Hi, we've got a toy slot to fill for next autumn: a light-up DJ turntable toy for kids from three up. Picture a DJ boy with cap and headphones behind a lit console with two records. Switch it on with one switch and it drives about the floor, finds its own way out when it runs into a wall or chair leg, twists its body, scratches a record with its hand, flashes and plays a few songs. Kids should also be able to spin the records with a finger. It's a cheap product and cost decides most arguments. We plan on 200,000 a year.

It has to fit a gift box, so at most 140 by 140 mm on the floor and 175 mm tall, and under 400 g with cells. Supply is 4.5 V from ordinary AA cells (up to 14.5 by 50.5 mm), which a child mustn't reach without a tool. Budget 2.3 W in all, and a set should last three hours. Speed between 0.1 and 0.3 m/s. It runs indoors on hard floors and thin play mats; at a mat's edge it may climb or turn away, but not get stuck. Kids will shove it along by hand and grab the figure while it runs, and neither may break it.

It must pass EN 71-1: 90 N pull on the head and on each side of the headphones, 0.34 N m twist on the figure. I also want the head to take a lasting 30 N sideways push with the base held. We have our own toolroom, moulding and assembly lines, decoration and packing, and the usual suppliers round us for castings, pressed and turned metal, wire parts, rubber, textiles, motors and electronics.

## Design

## What the brief comes down to

I estimate 295 g with cells, which is 2.9 N. With driven wheels near the front and idlers at the back, about half, 1.45 N, rests on the driven tyres. At a friction of 1 that is all the grip there is, so every drive torque follows from it. The abuse loads are far larger: 90 N up, 30 N sideways and 0.34 N m of twist, all entering through the figure.

Three hours at 2.3 W is 6.9 Wh, or 2.3 Wh from each of three AA cells. That leaves nothing for a second motor.

| Question | Option | Verdict |
|---|---|---|
| Getting away from obstacles | Bumper switches and a steering motor | Loses: a motor, a driver and wiring more |
| | Swivelling wheel unit on the drive shaft | Chosen: obstacle and friction do the steering |
| Moving the figure | Second motor, at least 0.2 A | Loses: 0.2 × 4.5 × 3 = 2.7 Wh more |
| | Branch from the drive gearbox | Chosen |
| Reduction | Worm, 38:1 at about 40 % | Loses: 15 N mm at 1 N mm from the motor, and it locks when a child pushes the toy |
| | Spur gears | Chosen: 23 N mm, and they can be driven backwards |
| Turning the record | Gear drive | Loses: more parts, and it fights the child's finger |
| | The figure's fingertip | Chosen |

## Turning away without sensing

A vertical shaft runs down through the turret and turns the axle through 1:1 bevel gears. Both wheels are fast on the axle, 14.6 mm apart, with 17 mm tyres.

- **Rolling:** the tyres grip. To swivel, the turret would have to scrub them at a radius of 7.3 mm: 1.45 × 7.3 = 10.6 N mm. That keeps it on course.
- **Blocked:** the tyres slip at 1.45 × 8.5 = 12.3 N mm. Both now slide the same way and no longer hold the turret, so the shaft's reaction swings it until the toy can leave.

Two greased lands, 9 mm ahead of the neck and 9 mm behind it, carry the load and drag with about 0.15 × 1.45 × 9 = 2 N mm. On a full ring one tyre could carry everything. The surplus would then be only 1.45 × (8.5 − 7.3) = 1.7 N mm, less than the drag, and the turret might stay put. The lands are 3 mm wide, so the turret rocks sideways in the neck's play until both tyres carry, with the load at most 1.5 mm off the middle. That leaves 1.45 × (8.5 − 1.5) = 10 N mm to swing it. The push at an obstacle also tips the neck in its bearing, and that drag isn't in the sum. It must be worked out before release, and unevenly loaded tyres need a trial.

Idlers run 73 mm behind the turret. Two feet stand 1.2 mm clear of the floor at the front corners and catch a forward tip. Their soles are square-edged, so they pass over a mat or stop at it; a round edge would ride up and lift the tyres.

## One motor, two speeds

A 130-size motor gives about 8,000 rpm and 1 N mm. The train is 10:36, 12:36 and 12:42, or 37.8:1. The wheels turn at 212 rpm, which on 17 mm tyres is 0.19 m/s. At 85 % a mesh the shaft gets 1 × 37.8 × 0.85³ = 23 N mm and, through the bevels, the axle 20 N mm, against 12.3 N mm to slip the tyres.

Two more 12:36 stages, branching from the second compound gear, make 97.2:1 and turn a crank at 82 rpm. All shafts in the gearbox are upright, so case and lid are plain open mouldings. The three compound gears are one part.

## A figure that gets grabbed

The crank pin, at 4 mm, works in a slotted lever 19.5 mm from the waist axis: ±11.8°. A stalled motor could put 3.6 × 97.2 × 0.85⁴ = 183 N mm into the crank, so a sprung toothed clutch slips there at an estimated 25 to 50 N mm. The wheels keep running while a child holds the figure.

A twist of 340 N mm normally slips the clutch too. At the ends of the stroke the crank can't turn back, and the pin takes 340 / 19.1 = 17.8 N. The lever's 5.6 by 2 mm arm then sees 17.8 × 13 / 10.5 = 22 MPa beside its hub. The slot's 1.9 by 2 mm sides bend over 8.6 mm and see about 17.8 × 8.6 / 4 / 1.2 = 32 MPa, half of what acetal bears.

The lever is keyed to an acetal post in two 13 mm bearings, one in the podium and one on top of the legs. The figure plugs on and a cross screw holds it. Under the 90 N pull, the post's collar bears on the podium with about 6 MPa. Each ear cup has a flanged peg trapped between the head halves: 90 N on about 22 mm² is 4 MPa.

The right arm has a tail in a fork on the legs, so the twisting torso waves it. No motor or wire enters the figure.

## A fingertip that turns a record

The left arm hangs free. A 3 g steel pin in its wrist brings the fingertip force to an estimated 0.04 N. The fingertip's path passes about 6 mm from the record's centre, so at a friction of 0.3 it drives with 0.07 N mm.

Record and lens weigh about 4 g. With the finger's load, 0.08 N rests on the spindle's shoulder at 2.1 mm radius and drags with 0.15 × 0.08 × 2.1 = 0.025 N mm. A bearing round the lens at 14 mm would drag with 0.17 N mm, and the record would stand still. So the lens has a 2.9 mm stem in a bearing on four spokes, and the lamp shines up between them.

## Cells, boards and leads

Three cells lie across the chassis, low down behind the turret. Lengthwise they would need 11 mm more depth. The slide switch feeds the sound board, planned with a reverse guard, a 0.75 A fuse and a 0.4 A fuse for the motor.

Leads are 28 AWG. Cells, motor and speaker use three different plug series, so they can't be swapped on the board. Loops let housing and deck be held clear while plugging in.

## Pieces and processes

At 200,000 a year nearly everything is moulded. Wells and bosses are drafted and drawn with the mould's opening; only ear cups and hands need slides.

| Pieces | Material | Process and what it asks |
|---|---|---|
| Console, deck, rear housing | ABS | Moulded, 1.8 to 2 mm walls |
| Chassis, battery door, motor cap, turret cover | ABS | Moulded, mostly 1.2 to 1.4 mm |
| Legs, torso, sleeves, head, cap, headphones, visor, records, buttons, feet | ABS | Moulded; torso, sleeves and head split into halves |
| Hands | PVC | Moulded, wrists cored by a slide |
| Window, lenses | PC | Moulded in tinted grades, clear for the window and translucent for the lenses |
| Gears, crank, lever, post, gearbox case and lid, turret, drive wheel | Acetal | Moulded; it slides on steel |
| Plain wheel, idlers | PP | Moulded |
| Tyres | TPE | Moulded 3 % under the rim |
| Shafts, axles | C10C steel | Headed shoulders and knurls from wire |
| Contacts | Brass C260, nickel-plated | Stamped and bent |
| Springs | Spring steel | Coiled |
| Boards | FR4 | Drilled and populated |

Motor, speaker, switch, lamps, connectors, pins and 37 screws are bought.

## Building and opening

1. Contacts, switch, idlers, lever and sound board go into the chassis.
2. The closed gearbox with its motor is screwed on from below, then the turret is built on the drive shaft.
3. Post, rear housing with speaker and legs, console, window and lamps, then deck and feet.
4. The finished figure plugs on and takes its cross screw. Cells and door come last.

The door has two tabs and a captive screw. The turret opens with two screws. The gearbox comes out last, after cells, turret, figure, deck, console and rear housing. Head trim, sleeves and feet are glued and not meant for repair.

## Check against the brief

| Target | Verdict |
|---|---|
| 140 × 140 × 175 mm | Met: 124 × 122 × 156, over raised hand, cap and headband |
| Under 400 g | Met on the estimate of 295 g; weigh first shots |
| 4.5 V, AA cells behind a tool | Met: three cells of 14.5 × 50.5 mm fit the bay, 44.5 mm wide and 14.7 mm high with 53.9 mm between contacts; screwed door |
| 2.3 W, three hours | To be tested; 1.5 Ah a cell is near what an alkaline gives at 0.5 A |
| 0.1 to 0.3 m/s | Met by calculation: 0.19 on 17 mm tyres |
| Leaves obstacles, copes with mats | To be tested, unevenly loaded tyres first; 10 N mm swings the turret against 2 and the neck's drag, not yet worked out |
| Pushed or grabbed while running | To be tested; train turns back, clutch slips |
| Hand scratches a record, a finger spins both | To be tested; 0.07 N mm drives against 0.025 |
| One switch, lights, songs | One slide switch, seven lamps and a speaker are in; sound to be tested |
| 0.34 N m twist | To be tested; lever at 32 MPa |
| 90 N on head | To be tested with the base held; podium estimated at 22 MPa |
| 90 N on ear cups | To be tested; pegs at 4 MPa |
| Lasting 30 N on head, base held | Missed: the thin fringe is estimated to reach half of ABS's strength at 10 to 16 N, and torso back and chassis below 30 N |
| Cheap, 200,000 a year | Process suits the volume; not costed, so pieces, bought parts and assembly must be priced before moulds are ordered |

The missed push is the price of thin shells. Standing free, the toy slides or tips by about 3 N, so the load arises only if the base is held. Torso back and chassis must still get thicker walls or ribs, and the fringe, which fills its gap under the cap, must thicken inward with the face set back beneath it, all worked out so that 30 N leaves them below half of ABS's strength; that costs plastic, weight and cooling time. None of this is in the model below yet, and it can't be released without it.

design.py (build123d, millimetres) builds the pieces and their assembly, and ends with product, the parts list, where each made piece names the folder of its shop programs. Its other words: bodies: what moves as one, the first standing still; joins: how the copies of a body hold; joints: a tree, each at 0 in the pose drawn; holds_by: the pair that keeps a setting, or hand, or load; flexible: thin and springy; loops: pins that close a linkage; couples: gears, screws, belts and cables; rolls: how it runs on the floor; cables: drawn only; order: each copy with the way it comes from, and how far; show: about six seconds of the product at work; set: formed after fitting; along: threaded on before the wire is fixed; yearly: how many are made in a year; spec: the ratings, loads, sizes and flows of such a product; drives: what moves each axis. Part 1 of 4:

FILE: design.py
"""DJ boy bump-and-go toy: a lit console on a swivelling wheel unit, and a figure that twists and scratches a record."""

from collections import namedtuple
from functools import cache
from itertools import accumulate
from math import acos, atan, atan2, copysign, cos, degrees, hypot, pi, radians, sin, sqrt, tan

from build123d import *


# Moulding
WALL = 1.8  # console and deck
HOUSING = 2  # rear housing, which carries the figure
SHELL = 1.5  # figure
THIN = 1.4  # chassis, gearbox and turret
DRAFT = 0.6  # bosses, ribs and bores
LEAD_IN = 0.3
CORNER_R, ROOT_R = THIN / 2, 0.5  # inside corners between thin walls, and the roots of ribs and bosses

# Tapping screws 2.3 and their bosses
SCREW_D, SCREW_HEAD, SCREW_HEAD_H = 2.3, 4.4, 1.9
LONG_SCREW, SHORT_SCREW, CROSS_SCREW = 8, 6, 12
PILOT, CLEAR, BOSS_D = 1.75, 2.6, 4.8
WELL_D, TOWER_D, SEAT, SPIGOT = 5.0, 7.4, 1.4, 1.0  # a well takes the screw's head, and its tower's tip the boss

# Console
BASE_Z, BOWL_Z, SEAM_Z, DECK_Z = 8, 41, 64.5, 72
DECK_HALF, DECK_FRONT, DECK_BACK = 60, -46, 29.5
FRONT_R, FRONT_LEAN, BACK_LEAN = 190, 11.2, 4  # the front is bowed and leans forward
BOWL = [(BOWL_Z, 49.5), (45, 54), (50.5, 57.3), (57, 59.3), (SEAM_Z, DECK_HALF)]  # height, half width
PEDESTAL_EDGE = 1.5
PEDESTAL = [  # height, half width, back, half width of the raised front and how far it stands out
    (BASE_Z + PEDESTAL_EDGE, 39.5, 23.5, 20.5, 0.6), (17, 39.9, 24, 23.3, 1.5), (25, 41, 24.4, 26.2, 2.2), (32.5, 42.7, 24.8, 28.9, 2.7), (38.5, 44.6, 25.1, 32.2, 2.9)]
FLUTES_Y = (-11, 0)
WINDOW_TOP, WINDOW_BOTTOM, WINDOW_SILL = 30.5, 17.3, 12  # half widths, and height of the sill
WINDOW_FLANGE, WINDOW_DEPTH, WINDOW_RIBS_X = 1.4, 3.1, (6.8, 16.6)
WINDOW_STARS = [(-12, 54, 3.3), (12.5, 36, 2.8), (9.5, 18, 2)]  # x, z, radius
WINDOW_NOTES = [(13, 48, 11, -20), (-9, 36, 9, 55)]  # x, z, height, lean
WINDOW_CLEF = (0, 24)
WINDOW_RINGS = [(22.5, 57.5, 2.4), (-20.5, 52.5, 2), (-20, 57.5, 1.8), (2, 50, 3.5)]  # x, z, radius
FOOT_D, FOOT_LIFT, FOOT_EDGE = 13, 1.2, 0.2  # a square-edged sole passes over a mat or stops at it, where a round one would ride up and lift the tyres
FEET = [(-32, -19.5), (32, -19.5)]
FOOT_PLUG_D, FOOT_PLUG_Z = 5.9, BASE_Z + 4  # enters a screw well
DECK_SCREWS = [*FEET, (-48.5, 8), (48.5, 8)]
DECK_JOINT_Z = 60
REAR_TOWER_Z = BOWL_Z - 0.3  # the rear towers are rooted inside the bowl's wall, so that the core draws
CONSOLE_SCREWS = [(x, y) for x in (-33, 33) for y in (-6.5, 15)]

# Deck and records
RECORD_X, RECORD_R, LENS_R, LENS_Z, LENS_SEAT_Z = 32, 24.5, 15.2, 77.4, 74.6
RECORDS = [(-RECORD_X, 0), (RECORD_X, 0)]
RING_LOW, RING_BORE = 0.8, 26.6  # the ring's edge over the deck, and its opening under the lens
STEM_D, STEM_END_Z, STEM_SHOULDER, COLLAR_D, COLLAR_H = 2.9, 64, 4.6, 5.6, 2.8  # the lens's stem is the record's spindle, and pipes light to its middle
BEARING_Z, BEARING_TOP_Z, SPOKE_W, SPOKE_Z = 67.2, 75.2, 2.2, 68.6  # the greased bearing stands on four spokes in an open well, through which the lamp lights the whole lens
LENS_GROOVES = (2.8, 6.3, 13)
BUTTON_D, BUTTON_H = 8, 1.9
BUTTONS = [(-44.8, -30.5), (-23.3, -37), (0, -38.5), (23.3, -37), (44.8, -30.5)]
KNOBS = [(s * x, y, d) for s in (-1, 1) for x, y, d in ((12.2, -37.8, 6.6), (34.5, -34.3, 6.2), (51.6, -23.4, 3.4), (7.4, -23.3, 5), (3.4, 19.5, 4.6))] + [(0, -23.5, 5)]
FADER_Y, FADER_L, FADER_W = -4, 18, 2.6
LINE_W, LINE_DEPTH = 0.7, 0.25  # panel lines and seams
FAN_RADII = (10.5, 12, 13.5, 15)  # arcs about the fader's middle

# Rear housing and chassis
WING_FRONT, WING_REAR, WING_RAKE = (42, 2), (56.5, 73.4), 34  # corners of the rear housing, x and y, and the rake of its front edge
WING_SEAM_Z, WING_TOP_Z = 26.5, 36
PODIUM_HALF, PODIUM_BACK, PODIUM_Z, PODIUM_PAD = 19, 63, 46, 2.8
BELLY_Z, BELLY_HALF, ROOF_Z = 3.5, 39.5, 21
STEP = [(10, -28.5), (25.2, -22.5), (25.2, -12), (37.5, -12), (37.5, 18)]  # half outline of the chassis under the console
HOUSING_SCREWS = [(-36, 32), (36, 32), (-26.5, 65.2), (26.5, 65.2)]
HOUSING_JOINT_Z = 25
SPEAKER_AT, SPEAKER_D = (-35, 51), 28
SWITCH_AT, SWITCH_Z = (33.4, 56.3), 7
SWITCH_SIZE, SWITCH_LEVER, SWITCH_LEVER_L, SWITCH_TRAVEL, SWITCH_PITCH, SWITCH_PIN = (6.7, 12.8, 6.5), 3.9, 5, 2.2, 4.7, 3.5  # SS12D10 with its pins cropped

# Bay for three AA cells (IEC 60086 LR6, 14.5 x 50.5 at most)
CELL_D, CELL_L, CELL_PITCH, CELL_Z = 14.3, 50.3, 14.75, 12.25
BAY_Y, BAY_HALF, BAY_W, CHEEK = 34.75, 27.7, 44.5, 1.55
CELLS_Y = [BAY_Y - CELL_PITCH, BAY_Y, BAY_Y + CELL_PITCH]
CELL_RIBS_Y = [BAY_Y - CELL_PITCH / 2, BAY_Y + CELL_PITCH / 2]
CONTACT_T, CONTACT_W, CONTACT_H, CONTACT_TAG = 0.4, 11, 12.6, (3.2, 5.2, 3.6)  # width, flat length and hole of the tags, which are bent over on the bay's roof
TAG_RISE = THIN + 0.02 - CONTACT_T  # where a tag's bend begins, with a radius of one thickness
TAG_BEND = TAG_RISE + 0.75 * pi * CONTACT_T  # where it ends, in the flat
DIMPLE_D, DIMPLE_H = 2.4, 0.5  # reaches the shortest plus nub of the standard, 1 mm
CONTACT_X, CONTACT_TOP_Z = BAY_HALF - 0.1 - CONTACT_T, ROOF_Z - THIN
CONTACTS = [(1, CELLS_Y[0], 1), (-1, CELLS_Y[2], 1), (-1, CELL_RIBS_Y[0], 2), (1, CELL_RIBS_Y[1], 2)]  # end of the bay, y, cells spanned
CELL_SPRING_D, CELL_SPRING_WIRE, CELL_SPRING_FREE, CELL_SPRING_L = 5.5, 0.45, 8.5, 2 * CONTACT_X - DIMPLE_H - CELL_L
DOOR_SCREW, DOOR_LUG_Z, DOOR_TABS_Y, DOOR_TAB_W = (34, 42), 7, (23.5, 46), 5
CAPTIVE_L, CAPTIVE_NECK_D, CAPTIVE_NECK_L, CAPTIVE_HOLE = 10, 1.6, 3, 1.85  # the door's screw is wound through its hole once, and then stays in it

# Turret and wheels
SHAFT_D, SHAFT_END, TIGHT, FREE = 2, 0.3, 1.92, 2.12  # steel shafts and their chamfer; pressed and running bores
BLIND, SHOULDER_D, SHOULDER_T = 0.9, 3.2, 0.8  # every press ends on the floor of a blind bore, or on a shoulder headed on the shaft
TURRET_AT, TURRET_R, TURRET_BOTTOM_Z, TURRET_TOP_Z = (0, -8), 17, 1.7, 18.8
NECK_D, NECK_FOOT_Z, NECK_TOP_Z = 7, 19.3, 26.8
THRUST_R, LAND_W = 9, 3  # two greased lands carry the weight and drag with about 2 N mm; the turret rocks on them until both tyres carry
TURRET_SCREWS = [(0, -10), (0, 10)]
# Both wheels are fast on the axle. While they grip, their scrub of 10 N mm keeps the turret on its course, and the toy trails into line behind it.
WHEEL_R, WHEEL_X, TYRE_W, RIM_R = 8.5, 7.3, 3, 6.5
RIM_BEAD = [(RIM_R, -0.8), (RIM_R + 0.4, -0.3), (RIM_R + 0.4, 0.3), (RIM_R, 0.8)]  # keeps the tyre on
AXLE_L, BEARING_X, AXLE_SHOULDER_T = 26, 9.5, 1.6
BEVEL_MODULE, BEVEL_TEETH, BEVEL_TOE, BEVEL_BACK, BEVEL_END, BEVEL_R = 0.8, 12, 3.2, 5.5, 7.2, 5.2
IDLER_R, IDLER_W, IDLER_X, IDLER_Y, IDLER_HUB, SADDLE_X = 6, 3, 17.5, 65.1, 0.5, 13
IDLER_AXLE_L = 2 * (IDLER_X - BLIND) + IDLER_W
FIN_GAP = 0.25  # between the idler axle and the rear housing's fins, which shut it in its saddles

# Gearbox: 10:36, 12:36 and 12:42 to the wheels; 12:36 twice more to the crank
MODULE, SHIFT, BACKLASH, FACE, PINION_L = 0.5, 0.3, 0.06, 2, 3.6
MOTOR_TEETH, PINION_TEETH, GEAR_TEETH, DRIVE_TEETH = 10, 12, 36, 42
STAGE = MODULE * (PINION_TEETH + GEAR_TEETH) / 2
SHARED_AT = (0, TURRET_AT[1] + MODULE * (PINION_TEETH + DRIVE_TEETH) / 2)
FIRST_AT, BRANCH_AT, CRANK_AT = (-STAGE, SHARED_AT[1]), (0, SHARED_AT[1] + STAGE), (0, SHARED_AT[1] + 2 * STAGE)
MOTOR_REACH, MOTOR_WAY = MODULE * (MOTOR_TEETH + GEAR_TEETH) / 2, 260
MOTOR_AT = (FIRST_AT[0] + MOTOR_REACH * cos(radians(MOTOR_WAY)), FIRST_AT[1] + MOTOR_REACH * sin(radians(MOTOR_WAY)))
CASE_Z, CASE_TOP_Z, LID_TOP_Z = 24, 39.8, 41.2
CRANK_GEAR_Z, BRANCH_Z, SHARED_Z, FIRST_Z = (27.6 + 3.2 * k for k in range(4))  # underside of each wheel
COMPOUNDS = [(FIRST_AT, FIRST_Z), (SHARED_AT, SHARED_Z), (BRANCH_AT, BRANCH_Z)]
CASE = [(13.2, -21.2), (13.2, 41.2), (-13.2, 41.2), (-13.2, 17.5), (-24, 17.5), (-24, -21.2)]
CASE_MOUNTS = [(9.8, -17.8), (-9.8, -17.8), (9.8, 37.8), (-9.8, 37.8)]
LID_SCREWS = [CASE_MOUNTS[0], (-20.6, -17.8), CASE_MOUNTS[2], CASE_MOUNTS[3]]
CASE_BOSSES = [*CASE_MOUNTS, LID_SCREWS[1]]
LID_PINS = [(10.6, 11.5), (-21.4, 12.3)]
GEAR_PIN_L, GEAR_PIN_Z, GEAR_PIN_HOLE, GEAR_POST_D = 16, 25, 2.03, 4.1
MOTOR_D, MOTOR_FLATS, MOTOR_L, MOTOR_BOSS, MOTOR_TAG_X, MOTOR_SHAFT_L = 20.1, 15.1, 25, 6.1, 6.6, 9  # size 130
MOTOR_PINION_Z = FIRST_Z - 1.2  # its top runs 0.4 clear of the motor's boss
MOTOR_PINION_STOP = LID_TOP_Z - MOTOR_SHAFT_L - MOTOR_PINION_Z  # the floor of its bore
CAP_EARS, CAP_Z, CAP_WALL = [(-6, 11.8), (6, -11.8)], 47.5, 1.2
CRANK_THROW, CRANK_PIN_D, CRANK_D, CRANK_Z, CRANK_LEAD_IN = 4, 3, 13, CASE_Z - 0.2, 0.4
CLUTCH_Z, CLUTCH_TEETH, CLUTCH_FLANK = 26.6, 6, 35  # greased; it slips at 25 to 50 N mm for a friction of 0.1 to 0.3
CLUTCH_SPRING_D, CLUTCH_SPRING_WIRE, CLUTCH_SPRING_FREE, CLUTCH_SPRING_L = 3.6, 0.4, 10, 7
SPRING_SEAT_Z, SPRING_SEAT_D = CRANK_GEAR_Z + FACE + CLUTCH_SPRING_L, 4  # the crank shaft's shoulder over the clutch spring
DRIVE_SHOULDER_Z = NECK_TOP_Z + THIN + 0.5
CRANK_SHAFT_Z, DRIVE_SHAFT_Z, SHAFT_TOP_Z = CRANK_Z + BLIND, WHEEL_R + BEVEL_TOE + BLIND, LID_TOP_Z - 0.2
CRANK_SHAFT_L, DRIVE_SHAFT_L = SHAFT_TOP_Z - CRANK_SHAFT_Z, SHAFT_TOP_Z - DRIVE_SHAFT_Z
CRANK_SHOULDER = (SPRING_SEAT_D, SPRING_SEAT_Z - CRANK_SHAFT_Z, SHOULDER_T)  # diameter, start along the shaft, thickness
DRIVE_SHOULDER = (SHOULDER_D, DRIVE_SHOULDER_Z - DRIVE_SHAFT_Z, SHOULDER_T)
AXLE_SHOULDER = (SHOULDER_D, AXLE_L / 2 + BEVEL_TOE - AXLE_SHOULDER_T, AXLE_SHOULDER_T)

# Waist
WAIST_AT = (0, 49)
TWIST, MID_TWIST = -10, -14
LEVER_REACH, LEVER_Z, LEVER_T, LEVER_TOP_Z, LEVER_EYE_W = WAIST_AT[1] - CRANK_AT[1], 21.3, 2, 32, 7
SWING = degrees(atan2(CRANK_THROW, sqrt(LEVER_REACH**2 - CRANK_THROW**2)))
LEVER_STOP, WAIST_STOP = 12.8, 14  # degrees from mid stroke: pegs that set the lever for the crank's pin, and the lug that ends a forced twist
POST_D, POST_W, POST_T, POST_WEB, POST_PLAY = 13, 8, 10, 2.2, 0.15  # the post's journals and its H section
KEY_W, KEY_T, KEY_END_Z = 7, 4, LEVER_Z + LEVER_T + 0.8
PLUG_T, PLUG_TOP_Z, PLUG_STEP_Z, CROSS_Z = 6, 84.6, 72.6, 76.6  # the figure plugs on, and a screw from its back passes through the plug
LEG_X, LEG_Y, LEG_R, HIP_Z, LEG_SCREWS = 8.3, 1.5, 10, 67.4, [(-9.9, -0.7), (9.9, -0.7)]
LUG_X, LUG_SIZE, LUG_TOP_Z = 13.5, (3, 6), 71
ROCKER_X, ROCKER_Z, ROCKER_BALL = 12.5, 72, 3.6  # the tail of the right arm
FORK_SIZE, FORK_MOUTH, FORK_TOP_Z = (2.2, 14.6), 13, 79.4  # a fork on the legs holds its ball, and catches it wherever arm and waist stand

# Torso and arms
HEM_Z, HEM_LEAN, SHELF_Z, TORSO_FULL = 68, 3.5, 81.5, 2.5
TORSO = [(66, 23.3, 15.8), (72, 23.2, 15.9), (78, 22.4, 15.7), (84, 21.3, 15.2), (89, 20.5, 14.4), (93.5, 19.4, 13), (96.8, 17.3, 11.2), (98.8, 14, 9.2), (99.7, 9, 7)]  # height, half width, half depth
TORSO_SCREWS = [(-4, 89), (6, 89), (12.5, 77.5)]
SHOULDER_X, SHOULDER_Z, SHOULDER_R = 21.7, 90.5, 9
PEG_D, PEG_KEY_R, PEG_KEY_W = 7, 6.3, 2
NECK_SHELF_W = 30  # the shelf under the collar ends clear of the left arm's flange
LEFT_DROOP, LEFT_SWING = 6, 18  # the left arm lies on the record 3 degrees short of its lower stop
RIGHT_MIDDLE, RIGHT_SWING = 3, 22
LEFT_SLEEVE = [(0.3, 0, 0, 8), (6.2, 2.4, 22, 8.1), (12, 7.1, 45, 8.1), (16.5, 13, 61, 8.1), (19.5, 19.3, 68, 7.9)]  # outward, sideways, heading, radius
RIGHT_SLEEVE = [(0.3, 0, 0, 7.2), (5.2, 2.6, 20, 7.3), (10.3, 6.2, 35, 7.7), (15.2, 10.3, 45, 8), (19, 14.5, 50, 8)]
CUFF_L, CUFF_R, CUFF_BEAD, WRIST_D, WRIST_L = 5.5, 9, 2.4, 10, 3.8
NECKLINE_Z, NECKLINE_R, NECKLINE_W = 92.5, 10, 15  # the lowest point, radius and width of the seam on the chest
WEIGHT_D, WEIGHT_L, WEIGHT_END = 6, 14, 5  # a steel pin in the left wrist; with it the fingertip presses on the record with 0.04 N
LEFT_PALM = [(0, 5.8, 5.4, 0), (3, 7.2, 5.4, 0), (6, 8.2, 4.9, -0.4), (9, 8.6, 4, -1.3), (11.5, 8, 2.8, -2.5), (12.8, 6.4, 1.2, -3.4)]  # along, half width, half thickness, drop
RIGHT_PALM = [(0, 5.4, 5.2, 0), (3, 6.6, 5, 0), (6, 7.5, 4.6, 0), (9, 7.6, 3.9, 0), (12, 6.9, 2.8, 0), (13.8, 5, 1.2, 0)]
FINGER_R, KNUCKLE, FINGER_TIP, THUMB_TIP = 2.1, (10.5, -2), (18.2, -6.7), (12.6, -8.1, -3.7)
LEFT_FINGERS = [(-4.6, 0.1, 0.91), (-0.7, 0.6, 1), (3, 0.4, 0.84), (6.2, 0.7, 0.62)]  # across the palm, spread, share of the longest

# Head, from the neck up
NECK_X, NECK_Z, HEAD_TILT, NECK_R = 1.8, 100, 5, 6  # the head is cocked to the left
SKULL_Z, FACE_R, HAIR_T, CROWN_Z = 25, 24.9, 1, 40  # centre and radius of the skull; the head is open under the cap
JAW_R, JAW_Z = 20, 21.2
HEAD_SCREWS, HEAD_JOINT, HEAD_FLOOR_Z, NECK_WALL, NECK_KEY_W = [(0, 13), (0, 34)], 11, 4.2, 2.2, 2.6
CAP_R, CAP_EDGE_Z = 27.6, 30
PEAK_R, PEAK_ROOT, PEAK_DIP, PEAK_TIP, PEAK_T = 31, (-24, 40.2), 18, -34, 1.8
EAR_X, EAR_Z, EAR_R, EAR_H = 26.1, 21.7, 10, 6.2
EAR_PEG, EAR_FLANGE, EAR_GROOVE = 7, 9, 3.3  # the head's halves shut the peg's flange in
BAND_W, BAND_T, PAD_W, PAD_T, PAD_ANGLE, SLIDER_ANGLE = 6, 2.1, 10, 3.6, 21.5, 61
BAND_END_Z = EAR_Z + EAR_R - 2  # inside the ear cups
VISOR_Y, VISOR_Z, VISOR_W, VISOR_H, VISOR_RIM = -29, 20.3, 46.6, 16.8, 1.9
VISOR_ARM_Y, VISOR_ARM_X, VISOR_PLATE_Y, VISOR_PLATE_T = -10.3, 26.8, -26.5, 1.3
VISOR_PEGS, VISOR_PEG_D, VISOR_GATE_Z = [(-14, VISOR_Z), (14, VISOR_Z)], 2.8, VISOR_Z + 3.5

# Boards
VOLTS = 4.5
BOARD_T, LED_PITCH, LED_HOLE, WIRE_HOLE = 1.2, 2.54, 0.9, 1.0
Series = namedtuple("Series", "size pitch hole pin mouth nose end")  # two ways, side entry; the socket's mouth and the plug's end are measured from the pins
PH = Series((5.9, 6, 4.8), 2, 0.75, 0.5, 6.25, 5, 8.1)  # JST PH: motor and lamps, all with plus on pin 1
EH = Series((7.5, 6, 4.2), 2.5, 1, 0.6, 6.7, 4.5, 8.7)  # JST EH: the cells only
PICOBLADE = Series((4.25, 5.2, 3.5), 1.25, 0.5, 0.3, 4.45, 3, 5.6)  # Molex PicoBlade: the speaker only
SOUND_BOARD, SOUND_AT, SOUND_Z = (31, 26), (30, 48.8), 27
SOUND_HOLES = [(-11.5, -1.3), (DOOR_SCREW[0] - SOUND_AT[0], DOOR_SCREW[1] - SOUND_AT[1])]
SERIES = {"cells": EH, "motor": PH, "speaker": PICOBLADE, "lamps": PH, "right record": PH, "left record": PH}  # the sound board's three sockets all differ
SOUND_SOCKETS = {name: ((x, way * (SOUND_BOARD[1] / 2 - SERIES[name].mouth)), 90 + 90 * way) for name, x, way in (("cells", 10.3, 1), ("motor", -11, -1), ("speaker", -11, 1))}  # place and turn
SOUND_PADS = [(-1.5, -11), (1.5, -11)]  # the lamps' lead
WINDOW_BOARD, WINDOW_BOARD_Y, WINDOW_BOARD_Z = (47, 37), -25.4, 43.5
WINDOW_LAMPS = [(-15.5, 9), (0, 10.5), (15.5, 9), (-14, -10.5), (8.5, -10)]
WINDOW_SOCKETS = {name: (x, WINDOW_BOARD[1] / 2 + 1 - PH.mouth) for name, x in (("lamps", 15.5), ("right record", -7.75), ("left record", 7.75))}  # on its back, mouths up
LAMP_BOARD, LAMP_BOARD_Y, LAMP_BOARD_Z, LAMP_SCREW_Y = (10, 32), 5, 48.5, 17.2
LAMP_PIN_Y, LAMP_PIN_HOLE, LAMP_PADS = 12.2, 1.6, [(-1.5, -9), (1.5, -9)]


# Features that many pieces share


def slope(angle):
    return tan(radians(angle))


def turned(*profile):
    """A body of revolution about Z through (radius, height) corners."""
    with BuildPart() as body:
        with BuildSketch(Plane.XZ):
            Polygon(*profile, align=None)
        revolve(axis=Axis.Z)
    return body.part


def boss(d, root, tip, at=(0, 0), draft=DRAFT):
    """A round boss, or the pin that forms a hole: d at its tip, and wider by the draft toward its root."""
    return Pos(*at) * turned((0, root), (d / 2 + abs(tip - root) * slope(draft), root), (d / 2, tip), (0, tip))


def bore(d, mouth, end, at=(0, 0), draft=0):
    """A pin hole, d at its end, with a lead-in at its mouth."""
    way, r = LEAD_IN if end > mouth else -LEAD_IN, d / 2 + abs(end - mouth) * slope(draft)
    return Pos(*at) * turned((0, mouth), (r + LEAD_IN, mouth), (r, mouth + way), (d / 2, end), (0, end))


def pilot(mouth, end, at=(0, 0)):
    """The hole in which a tapping screw forms its thread."""
    return bore(PILOT, mouth, end, at, DRAFT)


def rib(w, l, root, tip, at=(0, 0), r=0, draft=DRAFT):
    """A block, w by l at its tip and wider by the draft toward its root, with corners of radius r."""
    with BuildPart() as body:
        for z, grow in ((root, abs(tip - root) * slope(draft)), (tip, 0)):
            with BuildSketch(Plane.XY.offset(z)):
                with Locations(at):
                    if r:
                        RectangleRounded(w + 2 * grow, l + 2 * grow, r + grow)
                    else:
                        Rectangle(w + 2 * grow, l + 2 * grow)
        loft(ruled=True)
    return body.part


def crowned(body, r, way=1):
    """A body with the rim of its upper (way = 1) or lower end rounded."""
    with BuildPart() as rounded:
        add(body)
        fillet(rounded.faces().sort_by(Axis.Z)[-(way > 0)].edges(), r)
    return rounded.part


def rooted(body, z, r=ROOT_R):
    """A boss, rib or wall with a fillet all round its root, where it stands on a face at height z."""
    way = 1 if body.center().Z > z else -1
    level = Plane((0, 0, z), z_dir=(0, 0, way))
    with BuildPart() as footed:
        add(body)
        with BuildSketch(level):
            Rectangle(400, 400)
        extrude(amount=-5)
        fillet(footed.faces().sort_by(SortBy.AREA)[-2:].sort_by(Axis.Z)[-(way > 0)].inner_wires()[0].edges(), r)
        split(bisect_by=level, keep=Keep.TOP)
    return footed.part


def sharp_uprights(body):
    """The upright edges of a body at which its sides meet at an angle."""
    def sharp(edge):
        normals = [face.normal_at(edge @ 0.5) for face in body.faces() if edge in face.edges()]
        return normals[0].dot(normals[-1]) < 0.9

    return [edge for edge in body.edges() if abs((edge @ 0 - edge @ 1).Z) > 1 and sharp(edge)]


def shrunk(corners, inset):
    """The corners of an anticlockwise outline, each side moved in by inset."""
    moved = []
    for before, here, after in zip(corners[-1:] + corners[:-1], corners, corners[1:] + corners[:1]):
        a, b = (Vector(here) - Vector(before)).normalized(), (Vector(after) - Vector(here)).normalized()
        step = Vector(-a.Y - b.Y, a.X + b.X) * (inset / (1 + a.dot(b)))
        moved.append((here[0] + step.X, here[1] + step.Y))
    return moved


def both_sides(half):
    return [*half, *((-x, y) for x, y in reversed(half) if x)]


def tray(corners, root, tip, inset=0, r=0, draft=1):
    """A drafted prism whose outline at its root is corners, moved in by inset."""
    with BuildPart() as body:
        for z, step in ((root, inset), (tip, inset + abs(tip - root) * slope(draft))):
            with BuildSketch(Plane.XY.offset(z)) as outline:
                Polygon(*shrunk(corners, step), align=None)
                if r:
                    fillet(outline.vertices(), r)
        loft(ruled=True)
    return body.part


def flowing(*runs):
    """A body through closed outlines, from the lowest up. Each run of outlines is lofted smoothly, and ends where the next begins."""
    ends = [Face(runs[0][0]), Face(runs[-1][-1])]
    sides = [face for run in runs for face in Solid.make_loft(run).faces() if face.bounding_box(optimal=False).size.Z > 0.1]
    return Solid(Shell(ends + sides))


def knots_of(points):
    return [0, *accumulate((Vector(b) - Vector(a)).length for a, b in zip(points, points[1:]))]


def moved_in(half, inset):
    """The +x half of a symmetric outline, listed from back to front, moved in by inset."""
    return shrunk(both_sides(half[::-1]), inset)[: len(half)][::-1]


def steepness(rows, k, column):
    """How much thicker a wall measures across the axis of rows than square to itself."""
    a, b = rows[max(k - 1, 0)], rows[min(k + 1, len(rows) - 1)]
    return hypot(1, (b[column] - a[column]) / (b[0] - a[0]))


def tower(at, root, joint):
    """The column round a screw well; its tip takes the other piece's boss as a spigot."""
    way = SPIGOT if joint > root else -SPIGOT
    with BuildPart() as column:
        add(boss(TOWER_D, root, joint + way, at))
        add(boss(BOSS_D + 0.25, joint + way, joint, at, draft=8), mode=Mode.SUBTRACT)
    return column.part


def well(at, mouth, joint, grow=0):
    """A screw well from mouth to the seat under joint, with the hole for the shank; grow gives its shape in mid wall."""
    way = 1 if joint > mouth else -1
    with BuildPart() as hole:
        add(boss(WELL_D + 2 * grow, mouth, joint - way * (SEAT - grow), at))
        if not grow:
            add(boss(CLEAR, joint - way * SEAT, joint, at, draft=0))
    return hole.part


def capsule(start, end, r_start, r_end):
    """A tapered rod with round ends."""
    length = (Vector(end) - Vector(start)).length
    s = (r_start - r_end) / length
    c = sqrt(1 - s * s)
    with BuildPart() as rod:
        with BuildSketch(Plane.XZ):
            with BuildLine():
                RadiusArc((0, -r_start), (r_start * c, r_start * s), -r_start)
                Line((r_start * c, r_start * s), (r_end * c, length + r_end * s))
                RadiusArc((r_end * c, length + r_end * s), (0, length + r_end), -r_end)
                Line((0, length + r_end), (0, -r_start))
            make_face()
        revolve(axis=Axis.Z)
    way = Vector(end) - Vector(start)
    return Plane(start, x_dir=Vector(-way.Y, way.X, 0).cross(way) + Vector(-way.Y, way.X, 0) * length * 0.3, z_dir=way) * rod.part


def quaver(height):
    """A musical note, with the middle of its head at the origin."""
    with BuildSketch() as note:
        Ellipse(0.27 * height, 0.2 * height, rotation=20)
        Polygon(*((x * height, y * height) for x, y in ((0.1, 0), (0.24, 0), (0.24, 0.6), (0.52, 0.42), (0.5, 0.62), (0.24, 0.85), (0.1, 0.85))), align=None)
    return note.sketch


FRONT = Plane.XZ  # features of the figure's halves are drawn in this plane; their height runs toward the viewer


# Console, deck and what they carry


def front_y(x, z):
    """The console's front is bowed, and leans forward."""
    return DECK_FRONT + max(SEAM_Z - z, 0) * slope(FRONT_LEAN) + x * x / (2 * FRONT_R)


def bowl_points(z, half):
    """Half outline of the deck and of the bowl under it, from back to front: round behind the record, waisted, and ending in the bow."""
    back, corner = DECK_BACK - max(SEAM_Z - z, 0) * slope(BACK_LEAN), 40 - 0.65 * (DECK_HALF - half)
    nose, room, less = front_y(corner, z), half - 4 - corner, DECK_HALF - half
    rear = [(0, back), (0.22 * half, back), (0.43 * half, back), (38.5 - 0.25 * less, back - 0.9), (48.3 - 0.33 * less, back - 5.7 + 0.12 * less), (half - 3.6 + 0.2 * less, 0.48 * back), (half, 1)]
    waist = [(half - 1.3, 0.21 * nose), (half - 3.5, 0.39 * nose), (half - 4, 0.57 * nose), (corner + 0.87 * room, nose + 9), (corner + 0.55 * room, nose + 3.6)]
    return [*rear, *waist, (corner + 2.5, nose + 0.65), (corner, nose), (0, front_y(0, z))]


def pedestal_points(z, half, back, edge, step):
    """Half outline of the pedestal, from back to front; its flank ends at the step up to the raised front."""
    foot = (edge + 1.2, front_y(edge + 1.2, z) + step)
    rear = [(0, back), (0.3 * half, back), (0.58 * half, back), (half - 8, back), (half - 2, back - 2), (half, back - 8), (half, 7), (half, -2), (half, -11)]
    corner = [(foot[0] + (half - foot[0]) * u, foot[1] + (-17 - foot[1]) * v) for u, v in ((0.985, 0.87), (0.83, 0.38), (0.48, 0.12))]
    return [*rear, *corner, foot, (edge, front_y(edge, z)), (0, front_y(0, z))]


def console_ring(z, half, like, inset):
    """An outline of console or deck: one curve round the flanks and back, spaced like those of its run, two steps and the bow."""
    *flank, edge, middle = moved_in(half, inset)
    around = lambda side: [*reversed(side), *((-x, y) for x, y in side[1:])]
    with BuildLine() as ring:
        add(Edge.make_spline([Vector(p) for p in around(flank)], parameters=knots_of(around(like[:-2]))))
        Line((-flank[-1][0], flank[-1][1]), (-edge[0], edge[1]))
        Bezier((-edge[0], edge[1]), (0, 2 * middle[1] - edge[1]), edge)
        Line(edge, flank[-1])
    return Pos(0, 0, z) * ring.wire()


@cache
def console_form(inset=0):
    """Pedestal, raised front and bowl as one body; with an inset, the room inside, open at the top."""
    lift = 0.8 * inset
    heights = [BASE_Z + inset if inset else PEDESTAL[0][0], *(row[0] for row in PEDESTAL[1:-1]), PEDESTAL[-1][0] + lift]
    pedestal = [console_ring(z, pedestal_points(z, *row[1:]), pedestal_points(*PEDESTAL[2]), inset) for z, row in zip(heights, PEDESTAL)]
    rises = [lift, 0.6 * lift, 0.3 * lift, 0, bool(inset)]
    bowl = [console_ring(z + up, bowl_points(z + up, half), bowl_points(*BOWL[2]), inset) for (z, half), up in zip(BOWL, rises)]
    edge = [console_ring(BASE_Z + PEDESTAL_EDGE * up, pedestal_points(*PEDESTAL[0]), pedestal_points(*PEDESTAL[2]), PEDESTAL_EDGE * less) for up, less in ((0, 1), (0.3, 0.3))]
    return flowing(*[[*edge, pedestal[0]]] * (not inset), pedestal, [pedestal[-1], bowl[0]], bowl)


def window_prism(grow=0, top=SEAM_Z + 3):
    """The window's outline, grown all round, drawn through the console's front."""
    flare = (WINDOW_TOP - WINDOW_BOTTOM) / (SEAM_Z - WINDOW_SILL)
    corners = both_sides([(WINDOW_BOTTOM, WINDOW_SILL), (WINDOW_BOTTOM + flare * (top - grow - WINDOW_SILL), top - grow)])
    with BuildPart() as prism:
        with BuildSketch(FRONT.offset(30)) as outline:
            Polygon(*shrunk(corners, -grow), align=None)
            fillet(outline.vertices(), max(1.5 + grow, 0.8))
        extrude(amount=45)
    return prism.part


def front_layer(outer, inner):
    """What lies between two depths under the console's bowed front."""
    with BuildPart() as layer:
        with BuildSketch(Plane((0, DECK_FRONT, SEAM_Z), x_dir=(1, 0, 0), z_dir=(0, -slope(FRONT_LEAN), 1))):
            with Locations((0, FRONT_R)):
                Circle(FRONT_R - outer)
                Circle(FRONT_R - inner, mode=Mode.SUBTRACT)
            Rectangle(90, 40, mode=Mode.INTERSECT)
        extrude(amount=70, both=True)
    return layer.part


def console_openings():
    """The ways through the console's floor and back for the gearbox, the cell tub and the wires"""
    with BuildPart() as ways:
        add(boss(2 * TURRET_R + 6, 0, BASE_Z + WALL + 0.5, TURRET_AT))
        add(tray(both_sides([(24.8, -22), (27, -11), (27, 9.5), (29.8, 10), (29.8, 40)]), 0, BASE_Z + WALL + 0.5, draft=0))
        add(rib(59, 20, 0, WING_TOP_Z - 4, (0, DECK_BACK + 1.5), draft=3.2))
        add(rib(30, 20, 0, PODIUM_Z - 2, (0, DECK_BACK + 2.5), draft=3.2))
    return ways.part


def console_wells():
    """What the console has sunk into it from outside: flutes, screw wells, pilot holes and the openings."""
    cuts = [console_openings()]
    for side in (-1, 1):
        for y in FLUTES_Y:
            with BuildPart() as flute:
                for z, half in [(BASE_Z, 39.4), *(row[:2] for row in PEDESTAL[1:])]:
                    with BuildSketch(Plane.XY.offset(z)):
                        Polygon((side * (half - 0.6), y), (side * (half + 0.8), y - side * 1.6), (side * (half + 0.8), y + side * 1.6), align=None)
                loft(ruled=True)
            cuts.append(flute.part)
    cuts += [well(at, 0 if at in FEET else BOWL_Z - 3, DECK_JOINT_Z) for at in DECK_SCREWS]
    return cuts + [pilot(BASE_Z, BASE_Z + LONG_SCREW - 0.3, at) for at in CONSOLE_SCREWS]


def console_ribs():
    """What stands inside the console: screw towers, bosses, a rib behind the window's sill and slotted posts for the window board"""
    slot_x, slot_y, slot_z = WINDOW_BOARD[0] / 2, WINDOW_BOARD_Y - BOARD_T / 2, WINDOW_BOARD_Z - WINDOW_BOARD[1] / 2
    with BuildPart() as ribs:
        for at in DECK_SCREWS[len(FEET):]:
            add(tower(at, REAR_TOWER_Z, DECK_JOINT_Z))
            split(bisect_by=Plane((*at, BOWL_Z + 0.5), z_dir=(at[0], 0, -abs(at[0]))), keep=Keep.BOTTOM)
        for at in FEET:
            add(tower(at, BASE_Z + 1, DECK_JOINT_Z))
        for side in (-1, 1):
            add(rib(3.2, 3.8, BASE_Z + 1, slot_z + 7, (side * (slot_x + 0.1), slot_y)))
            add(rib(4, BOARD_T + 0.3, slot_z + 8, slot_z, (side * (slot_x - 1.9), slot_y)), mode=Mode.SUBTRACT)
        for at in CONSOLE_SCREWS:
            add(boss(BOSS_D, BASE_Z + 1, BASE_Z + LONG_SCREW + 1, at))
        add(rib(20, 1.2, BASE_Z + 1, WINDOW_SILL + 0.5, (0, -31.1)))
    return ribs.part


def make_console():
    with BuildPart() as console:
        add(console_form())
        add(console_form(WALL), mode=Mode.SUBTRACT)
        add(console_ribs())
        add([window_prism(), *console_wells()], mode=Mode.SUBTRACT)
    return console.part


def make_window():
    with BuildPart() as flange:
        add(window_prism(WINDOW_FLANGE, SEAM_Z - 0.1))
        add(front_layer(WALL + 0.2, WINDOW_DEPTH), mode=Mode.INTERSECT)
    with BuildPart() as hollow:
        add(window_prism(-1.6, SEAM_Z - 1.6))
        add(front_layer(SHELL, 5), mode=Mode.INTERSECT)
    with BuildPart() as border:
        add(window_prism(-2.2, SEAM_Z - 2.2))
        add(window_prism(-3.2, SEAM_Z - 3.2), mode=Mode.SUBTRACT)
        add(front_layer(-1, 0.2), mode=Mode.INTERSECT)
    with BuildPart() as relief:
        with BuildSketch(FRONT.offset(30)):
            for x, z, r in WINDOW_STARS:
                Polygon(*((x - r / (1 + 0.8 * (k % 2)) * sin(k * pi / 5), z + r / (1 + 0.8 * (k % 2)) * cos(k * pi / 5)) for k in range(10)), align=None)
            for x, z, height, lean in WINDOW_NOTES:
                with Locations(Location((x, z), lean)):
                    add(quaver(height))
            for x, z, r in WINDOW_RINGS:
                with Locations((x, z)):
                    Circle(r)
                    Circle(r - 0.9, mode=Mode.SUBTRACT)
            with Locations(Location(WINDOW_CLEF, -15)):
                Circle(4)
                Circle(2.8, mode=Mode.SUBTRACT)
                SlotOverall(15, 1.2, rotation=90)
                with Locations((-1.2, -6.6), (1.2, 6.6)):
                    Circle(1.5)
        extrude(amount=20)
        add(front_layer(-0.45, 0.5), mode=Mode.INTERSECT)
    with BuildPart() as window:
        add(window_prism(-0.15, SEAM_Z - 0.1))
        add(front_layer(-0.1, WALL + 0.6), mode=Mode.INTERSECT)
        add(flange.part)
        add([hollow.part, border.part], mode=Mode.SUBTRACT)
        add(relief.part)
    return window.part


@cache
def deck_form(inset=0):
    row = lambda z, less=0: console_ring(z, bowl_points(*BOWL[-1]), bowl_points(*BOWL[2]), inset + less + (z - SEAM_Z) * slope(1.5))
    if inset:
        r = WALL / 2
        corner = [row(DECK_Z - inset - r * (1 - sin(radians(turn))), r * (1 - cos(radians(turn)))) for turn in (0, 30, 60, 90)]
        return flowing([row(SEAM_Z - 1), corner[0]], corner)
    seam, edge = row(SEAM_Z + 0.3), row(DECK_Z - 0.9)
    return flowing([row(SEAM_Z, 0.3), seam], [seam, edge], [edge, row(DECK_Z - 0.27, 0.27), row(DECK_Z, 0.9)])


def deck_sinks():
    """What is sunk into the deck's top: the records' bores and light wells, the buttons' wells, moats round the dummy knobs, the fader slot and panel lines."""
    under = DECK_Z - WALL
    with BuildPart() as sinks:
        with Locations(*RECORDS):
            add(bore(STEM_D + 0.22, BEARING_TOP_Z, BEARING_Z, draft=DRAFT))
            add(boss(2.4, DECK_Z, LAMP_BOARD_Z + BOARD_T + LONG_SCREW, (0, LAMP_SCREW_Y)))
        with Locations(*BUTTONS):
            add(turned((0, under), (BUTTON_D / 2 + 0.1, under), (BUTTON_D / 2 + 0.1, DECK_Z - 0.4), (BUTTON_D / 2 + 0.9, DECK_Z - 0.4), (BUTTON_D / 2 + 1.2, DECK_Z), (0, DECK_Z)))
        for x, y, d in KNOBS:
            add(Pos(x, y) * turned((d / 2, DECK_Z - 0.3), (d * 0.62, DECK_Z - 0.3), (d * 0.66, DECK_Z), (d / 2, DECK_Z)))
        with BuildSketch(Plane.XY.offset(DECK_Z)):
            with Locations((0, FADER_Y)):
                RectangleRounded(FADER_W, FADER_L, 0.5)
            with Locations((0, FADER_Y + FADER_L / 4)):
                RectangleRounded(FADER_W + 1.4, FADER_L / 3, 0.5)
            with Locations(*RECORDS):
                Circle(RING_BORE / 2)
                Circle(COLLAR_D / 2 + 0.3, mode=Mode.SUBTRACT)
                for turn in (0, 90):
                    Rectangle(SPOKE_W, RING_BORE, rotation=turn, mode=Mode.SUBTRACT)
        extrude(amount=-WALL)
        with BuildSketch(Plane.XY.offset(DECK_Z)):
            with Locations((0, -12)):
                Circle(19)
                Circle(18.3, mode=Mode.SUBTRACT)
            with Locations((0, -29)):
                Rectangle(27, 8, mode=Mode.INTERSECT)
            with Locations((0, 13.5), (0, FADER_Y - 2), (-8.5, 19.5), (8.5, 19.5)):
                SlotOverall(8, LINE_W)
            for start, end in zip(BUTTONS, BUTTONS[1:]):
                with Locations(Location((Vector(start) + Vector(end)) / 2, degrees(atan2(end[1] - start[1], end[0] - start[0])))):
                    Rectangle((Vector(end) - Vector(start)).length - BUTTON_D - 1, LINE_W)
            for x, y, d in KNOBS:
                with Locations((x, y)):
                    Circle(0.55 * d, mode=Mode.SUBTRACT)
        extrude(amount=-LINE_DEPTH)
        for k, r in enumerate(FAN_RADII):
            with BuildSketch(Plane.XY.offset(DECK_Z)):
                with Locations((0, FADER_Y)):
                    Circle(r + LINE_W / 2)
                    Circle(r - LINE_W / 2, mode=Mode.SUBTRACT)
                with Locations((0, FADER_Y - r)):
                    Rectangle(13 + 1.5 * k, 8, mode=Mode.INTERSECT)
            extrude(amount=-LINE_DEPTH)
    return sinks.part


def deck_reliefs():
    """What stands on the deck: a rim round each record, the top of its bearing, and the dummy knobs."""
    rim = turned((RECORD_R + 0.4, DECK_Z), (RECORD_R + 2.2, DECK_Z), (RECORD_R + 1.6, DECK_Z + 0.9), (RECORD_R + 0.6, DECK_Z + 0.9))
    knobs = [Pos(x, y) * turned((0, DECK_Z), (d / 2, DECK_Z), (d / 2 - 0.1, DECK_Z + 0.5), (d / 2 - 0.5, DECK_Z + 0.9), (0, DECK_Z + 0.9)) for x, y, d in KNOBS]
    return [Pos(*at) * rim for at in RECORDS] + [boss(COLLAR_D, DECK_Z, BEARING_TOP_Z, at) for at in RECORDS] + knobs


def deck_ribs():
    """What hangs under the deck: the records' bearings with their spokes, screw bosses, and ribs that back the window and fork its board"""
    under, board_top, lamp_seat = DECK_Z - WALL, WINDOW_BOARD_Z + WINDOW_BOARD[1] / 2, LAMP_BOARD_Z + BOARD_T
    with BuildPart() as ribs:
        with Locations(*RECORDS):
            add(boss(COLLAR_D, under, BEARING_Z))
            add([Rot(0, 0, turn) * rib(SPOKE_W - 1, RING_BORE + 4, under, SPOKE_Z) for turn in (0, 90)])
            add(rooted(boss(BOSS_D, under, lamp_seat, (0, LAMP_SCREW_Y)), under))
            add(rib(1.6, 4, under, lamp_seat, (0, LAMP_PIN_Y + 1)))
            add(boss(LAMP_PIN_HOLE - 0.2, lamp_seat, LAMP_BOARD_Z, (0, LAMP_PIN_Y), draft=2))
            add(pilot(lamp_seat, lamp_seat + SHORT_SCREW + 0.5, (0, LAMP_SCREW_Y)), mode=Mode.SUBTRACT)
        for at in DECK_SCREWS:
            add(rooted(boss(BOSS_D, under, DECK_JOINT_Z, at), under))
            add(pilot(DECK_JOINT_Z, under - 0.5, at), mode=Mode.SUBTRACT)
        for side in (-1, 1):
            for x in WINDOW_RIBS_X:
                add(rooted(rib(1.1, 6, under, SEAM_Z - 2.5, (side * x, front_y(x + 0.6, SEAM_Z - 2.5) + WINDOW_DEPTH + 3.25)), under))
            with Locations((side * 20, WINDOW_BOARD_Y - BOARD_T / 2)):
                add(rooted(rib(1.1, 5, under, board_top - 2), under))
                add(rib(3, BOARD_T + 0.3, board_top - 2, board_top + 0.1, draft=6), mode=Mode.SUBTRACT)
    return ribs.part


def make_deck():
    with BuildPart() as deck:
        add(deck_form())
        add(deck_form(WALL), mode=Mode.SUBTRACT)
        add([deck_ribs(), *deck_reliefs()])
        add(deck_sinks(), mode=Mode.SUBTRACT)
        for x, y, d in KNOBS:  # cored from below
            add(boss(d - 2.6, DECK_Z - WALL, DECK_Z - WALL + 0.7, (x, y), draft=35), mode=Mode.SUBTRACT)
    return deck.part


def make_record():
    r, seat, inner = RECORD_R, LENS_SEAT_Z - DECK_Z, RING_BORE / 2
    top = [(inner + 0.05, seat), (LENS_R + 0.05, seat), (LENS_R + 0.2, 4.1), (LENS_R + 2, 4.1), (LENS_R + 4, 3.1), (r - 2, 2.9), (r - 1.7, 2.5), (r - 0.1, 2.4), (r, RING_LOW)]
    under = [(r - 1.4, RING_LOW), (r - 1.6, RING_LOW + 0.5), (inner, RING_LOW + 0.5)]
    with BuildPart() as record:
        with BuildSketch(Plane.XZ) as section:
            Polygon(*reversed(top + under), align=None)
            fillet(section.vertices().sort_by(Axis.X)[-2], 1.2)
        revolve(axis=Axis.Z)
    return record.part

def make_lens():  # frosted underneath, to spread the light
    high, shoulder = LENS_Z - LENS_SEAT_Z, BEARING_TOP_Z - LENS_SEAT_Z
    with BuildPart() as lens:
        add(boss(2 * LENS_R - 0.1, 0, high, draft=1))
        fillet(lens.edges().sort_by(Axis.Z)[-1], 0.7)
        add(boss(2 * LENS_R - 2.8, 0, high - SHELL, draft=2), mode=Mode.SUBTRACT)
        for r in LENS_GROOVES:
            add(turned((r - 0.6, high), (r - 0.2, high - LINE_DEPTH), (r + 0.2, high - LINE_DEPTH), (r + 0.6, high)), mode=Mode.SUBTRACT)
        add(boss(STEM_SHOULDER, high - SHELL, shoulder))
        add(boss(STEM_D, shoulder, STEM_END_Z - LENS_SEAT_Z))
        chamfer(lens.edges().sort_by(Axis.Z)[0], LEAD_IN)
    return lens.part


def make_record_collar():
    with BuildPart() as collar:
        add(boss(COLLAR_D, COLLAR_H, 0))
        add(bore(STEM_D + 0.14, COLLAR_H, 0), mode=Mode.SUBTRACT)
    return collar.part


def make_button():
    with BuildPart() as button:
        add(boss(BUTTON_D - 0.1, -WALL, BUTTON_H))
        fillet(button.edges().sort_by(Axis.Z)[-1], 1)
        add(boss(BUTTON_D + 1.4, -WALL - 1, -WALL))
        add(boss(BUTTON_D - 2.8, -WALL - 1, BUTTON_H - 1.3, draft=1), mode=Mode.SUBTRACT)
    return button.part


def make_foot():
    with BuildPart() as foot:
        add(boss(FOOT_D - 0.3, BASE_Z, FOOT_LIFT, draft=1))
        fillet(foot.edges().sort_by(Axis.Z)[0], FOOT_EDGE)
        add(boss(FOOT_D - 2.8, BASE_Z, FOOT_LIFT + SHELL), mode=Mode.SUBTRACT)
        add(boss(FOOT_PLUG_D, FOOT_LIFT + 1, FOOT_PLUG_Z))
        chamfer(foot.edges().sort_by(Axis.Z)[-1], LEAD_IN)
        add(boss(FOOT_PLUG_D - 2.5, FOOT_PLUG_Z, FOOT_LIFT), mode=Mode.SUBTRACT)  # lets a driver through to the deck's screw
    return foot.part


# Rear housing and chassis

WING_SIDE = Vector(WING_REAR[1] - WING_FRONT[1], WING_FRONT[0] - WING_REAR[0], 0).normalized()  # the flared side's outward direction
WING_SEAM = Plane((0, WING_FRONT[1], BASE_Z), x_dir=(1, 0, 0), z_dir=(0, BASE_Z - WING_SEAM_Z, WING_REAR[1] - WING_FRONT[1]))
WING_EDGE = Plane((0, WING_FRONT[1], BASE_Z), z_dir=(0, -1, slope(WING_RAKE)))  # the raked front edge


def wing(inset, up):
    """The flared body behind the console, over its seam (up = 1) or under it (up = -1); its walls lean in from the seam."""
    corner = Vector(*WING_REAR, WING_SEAM_Z)
    edge = corner - Vector(*WING_FRONT, BASE_Z)
    side = edge.cross(Vector(0, 0, 1) - WING_SIDE * (up * slope(1)))
    faces = [(corner, side), (corner, Vector(0, 1, up * slope(1))), ((0, WING_FRONT[1] - 3 * inset * (up > 0), BASE_Z), WING_EDGE.z_dir if up > 0 else Vector(0, -1, -slope(1)))]
    if up > 0:
        faces.append(((0, 0, WING_TOP_Z), Vector(0, 0, 1)))
    else:
        land = corner - Vector(0, 0, 1.5)
        faces += [((0, 0, BELLY_Z), Vector(0, 0, -1)), (land, edge.cross(land - Vector(BELLY_HALF, WING_REAR[1], BELLY_Z)))]
    with BuildPart() as body:
        Box(140, 180, 100)
        for point, outward in faces:
            for hand in (1, -1):
                normal = Vector(hand * outward.X, outward.Y, outward.Z).normalized()
                place = Vector(point)
                if hand > 0 or abs(outward.X) > 0:
                    split(bisect_by=Plane(Vector(hand * place.X, place.Y, place.Z) - normal * inset, z_dir=normal), keep=Keep.BOTTOM)
        if up > 0 and not inset:
            fillet(body.edges().group_by(Axis.Z)[-1].sort_by(Axis.Y)[1:], 1.2)
        if inset:  # inside corners
            level, back = body.faces().sort_by(Axis.Z)[-(up > 0)], body.faces().sort_by(Axis.Y)[-1]
            fillet([*level.edges().sort_by(Axis.Y)[1:], *back.edges().sort_by(SortBy.LENGTH)[:-2]], inset / 2)
        split(bisect_by=WING_SEAM.offset(-up * bool(inset)), keep=Keep.TOP if up > 0 else Keep.BOTTOM)
    return body.part


def console_room():
    """What the rear housing leaves free for the console."""
    with BuildPart() as room:
        for z, half, back in [(0, 39.3, 23.1), *(row[:3] for row in PEDESTAL[1:]), (PODIUM_Z + 2, 47.5, 25.6)]:
            with BuildSketch(Plane.XY.offset(z)):
                Polygon(*both_sides([(half + 0.4, 0), (half + 0.4, back - 2.6), (half - 2.6, back + 0.4)]), align=None)
        loft(ruled=True)
        add(rib(80, 20, PODIUM_Z + 10, PEDESTAL[-1][0], (0, DECK_BACK - (SEAM_Z - BOWL_Z) * slope(BACK_LEAN) - 9.7), draft=BACK_LEAN))
    return room.part


def housing_form(inset=0):
    with BuildPart() as podium:
        add(rib(2 * (PODIUM_HALF - inset - 0.2), 2 * (PODIUM_BACK - 40 - inset), WING_TOP_Z - 2, PODIUM_Z - inset, (0, 40), r=7 - inset, draft=1))
        fillet(podium.edges().group_by(Axis.Z)[-1], inset / 2 if inset else 1.2)
    with BuildPart() as form:
        add(wing(inset, 1))
        add(rooted(podium.part, WING_TOP_Z - inset, HOUSING / 2))
    return form.part


def make_rear_housing():
    under = WING_TOP_Z - HOUSING
    with BuildPart() as housing:
        add(housing_form())
        add(housing_form(HOUSING), mode=Mode.SUBTRACT)
        add(console_room(), mode=Mode.SUBTRACT)
        with Locations(SPEAKER_AT):  # seat and grille
            add(rooted(boss(SPEAKER_D + 2.4, under, under - 2.6), under))
            add(boss(SPEAKER_D + 0.2, under - 2.6, under - 1), mode=Mode.SUBTRACT)
            add(boss(SPEAKER_D - 3.6, under - 1, under), mode=Mode.SUBTRACT)
            for r, count in ((0, 1), (4.6, 6), (9.2, 12)):
                with PolarLocations(r, count):
                    add(boss(2.9, WING_TOP_Z, under), mode=Mode.SUBTRACT)
        for at in HOUSING_SCREWS:
            add(rooted(boss(BOSS_D, under, HOUSING_JOINT_Z, at), under))
            add(pilot(HOUSING_JOINT_Z, under - 0.3, at), mode=Mode.SUBTRACT)
        with Locations(WAIST_AT):  # lower bearing of the post, and the pads and seats of the legs
            add(boss(POST_D + 2.6, PODIUM_Z - HOUSING, PODIUM_Z - 3))
            for x, y in LEG_SCREWS:
                add(rib(12, 7.2, PODIUM_Z - HOUSING, PODIUM_Z - PODIUM_PAD, (copysign(PODIUM_HALF - 7, x), y)))
            add(bore(POST_D + 0.25, PODIUM_Z - 3, PODIUM_Z), mode=Mode.SUBTRACT)
            for at in LEG_SCREWS:
                add(boss(BOSS_D + 0.2, PODIUM_Z, PODIUM_Z - 0.5, at, draft=10), mode=Mode.SUBTRACT)
                add(boss(CLEAR, PODIUM_Z, PODIUM_Z - PODIUM_PAD, at, draft=0), mode=Mode.SUBTRACT)
        for side in (-1, 1):  # fins that bear on the idler axle
            add(rooted(rib(1.2, 4.6, under, IDLER_R + SHAFT_D / 2 + FIN_GAP, (side * SADDLE_X, IDLER_Y + 1.2)), under))
            add(rooted(rib(4, 1.2, under, IDLER_R + 5, (side * (SADDLE_X - 1), IDLER_Y + 3.1)), under))
    return housing.part


def chassis_form(inset=0):
    step = tray(both_sides(STEP), BASE_Z + bool(inset), BELLY_Z + inset, inset, r=3 - inset, draft=2)
    with BuildPart() as form:
        add(wing(inset, -1))
        add(crowned(step, inset / 2, -1) if inset else step)
    return form.part


def cell_bay(half, low, grow=0):
    """The room for the cells, grown all round, with rounded corners"""
    with BuildPart() as bay:
        add(rib(2 * (half + grow), BAY_W + 2 * grow, low, ROOF_Z - THIN + grow, (0, BAY_Y)))
        fillet(bay.edges().sort_by(Axis.Z)[4:], CORNER_R + min(grow, ROOT_R))
    return bay.part


def chassis_hollows(grow=0):
    """What is sunk into the chassis from below: turret well, cell bay, the door's lug, the switch's recess and the screw wells. With grow, the walls round them"""
    low = BELLY_Z + grow / 2 if grow >= THIN else 0
    on = lambda z, body, r=ROOT_R: rooted(body, z, r) if grow >= THIN else body
    floor = BELLY_Z + THIN
    with BuildPart() as hollows:
        add(on(floor, crowned(boss(2 * (TURRET_R + 0.9 + grow), low, ROOF_Z - THIN + grow, TURRET_AT), CORNER_R + min(grow, ROOT_R)), CORNER_R))
        add(on(floor, cell_bay(BAY_HALF, low, grow), CORNER_R))
        add(rib(9, 7 + 2 * grow, low, BELLY_Z + THIN + 0.1 + grow, (DOOR_SCREW[0] - 4.5, DOOR_SCREW[1])))
        add(boss(7.8 + 2 * grow, low, DOOR_LUG_Z + grow, DOOR_SCREW))
        add(rib(SWITCH_SIZE[0] + 2 * grow, SWITCH_SIZE[1] + 2 * grow, low, SWITCH_Z - THIN + grow, SWITCH_AT))
        for at in CASE_MOUNTS:
            add(on(ROOF_Z, boss(WELL_D + 1.7 * grow, ROOF_Z - THIN, CASE_Z - SEAT + grow, at)))
        for at in CONSOLE_SCREWS:
            add(on(floor, boss(WELL_D + 1.7 * grow, low, BASE_Z - SEAT + grow, at)))
    return hollows.part


def console_seat():
    """What is taken from the chassis' rim where the console stands on it."""
    return rib(2 * PEDESTAL[0][1] + 0.4, 8, BASE_Z + 3, BASE_Z, (0, WING_FRONT[1] + 2))


def door_slots():
    return [rib(4, DOOR_TAB_W + 0.5, BELLY_Z, BELLY_Z + 2 * THIN + 0.2, (-BAY_HALF + 0.3, y), draft=3) for y in DOOR_TABS_Y]
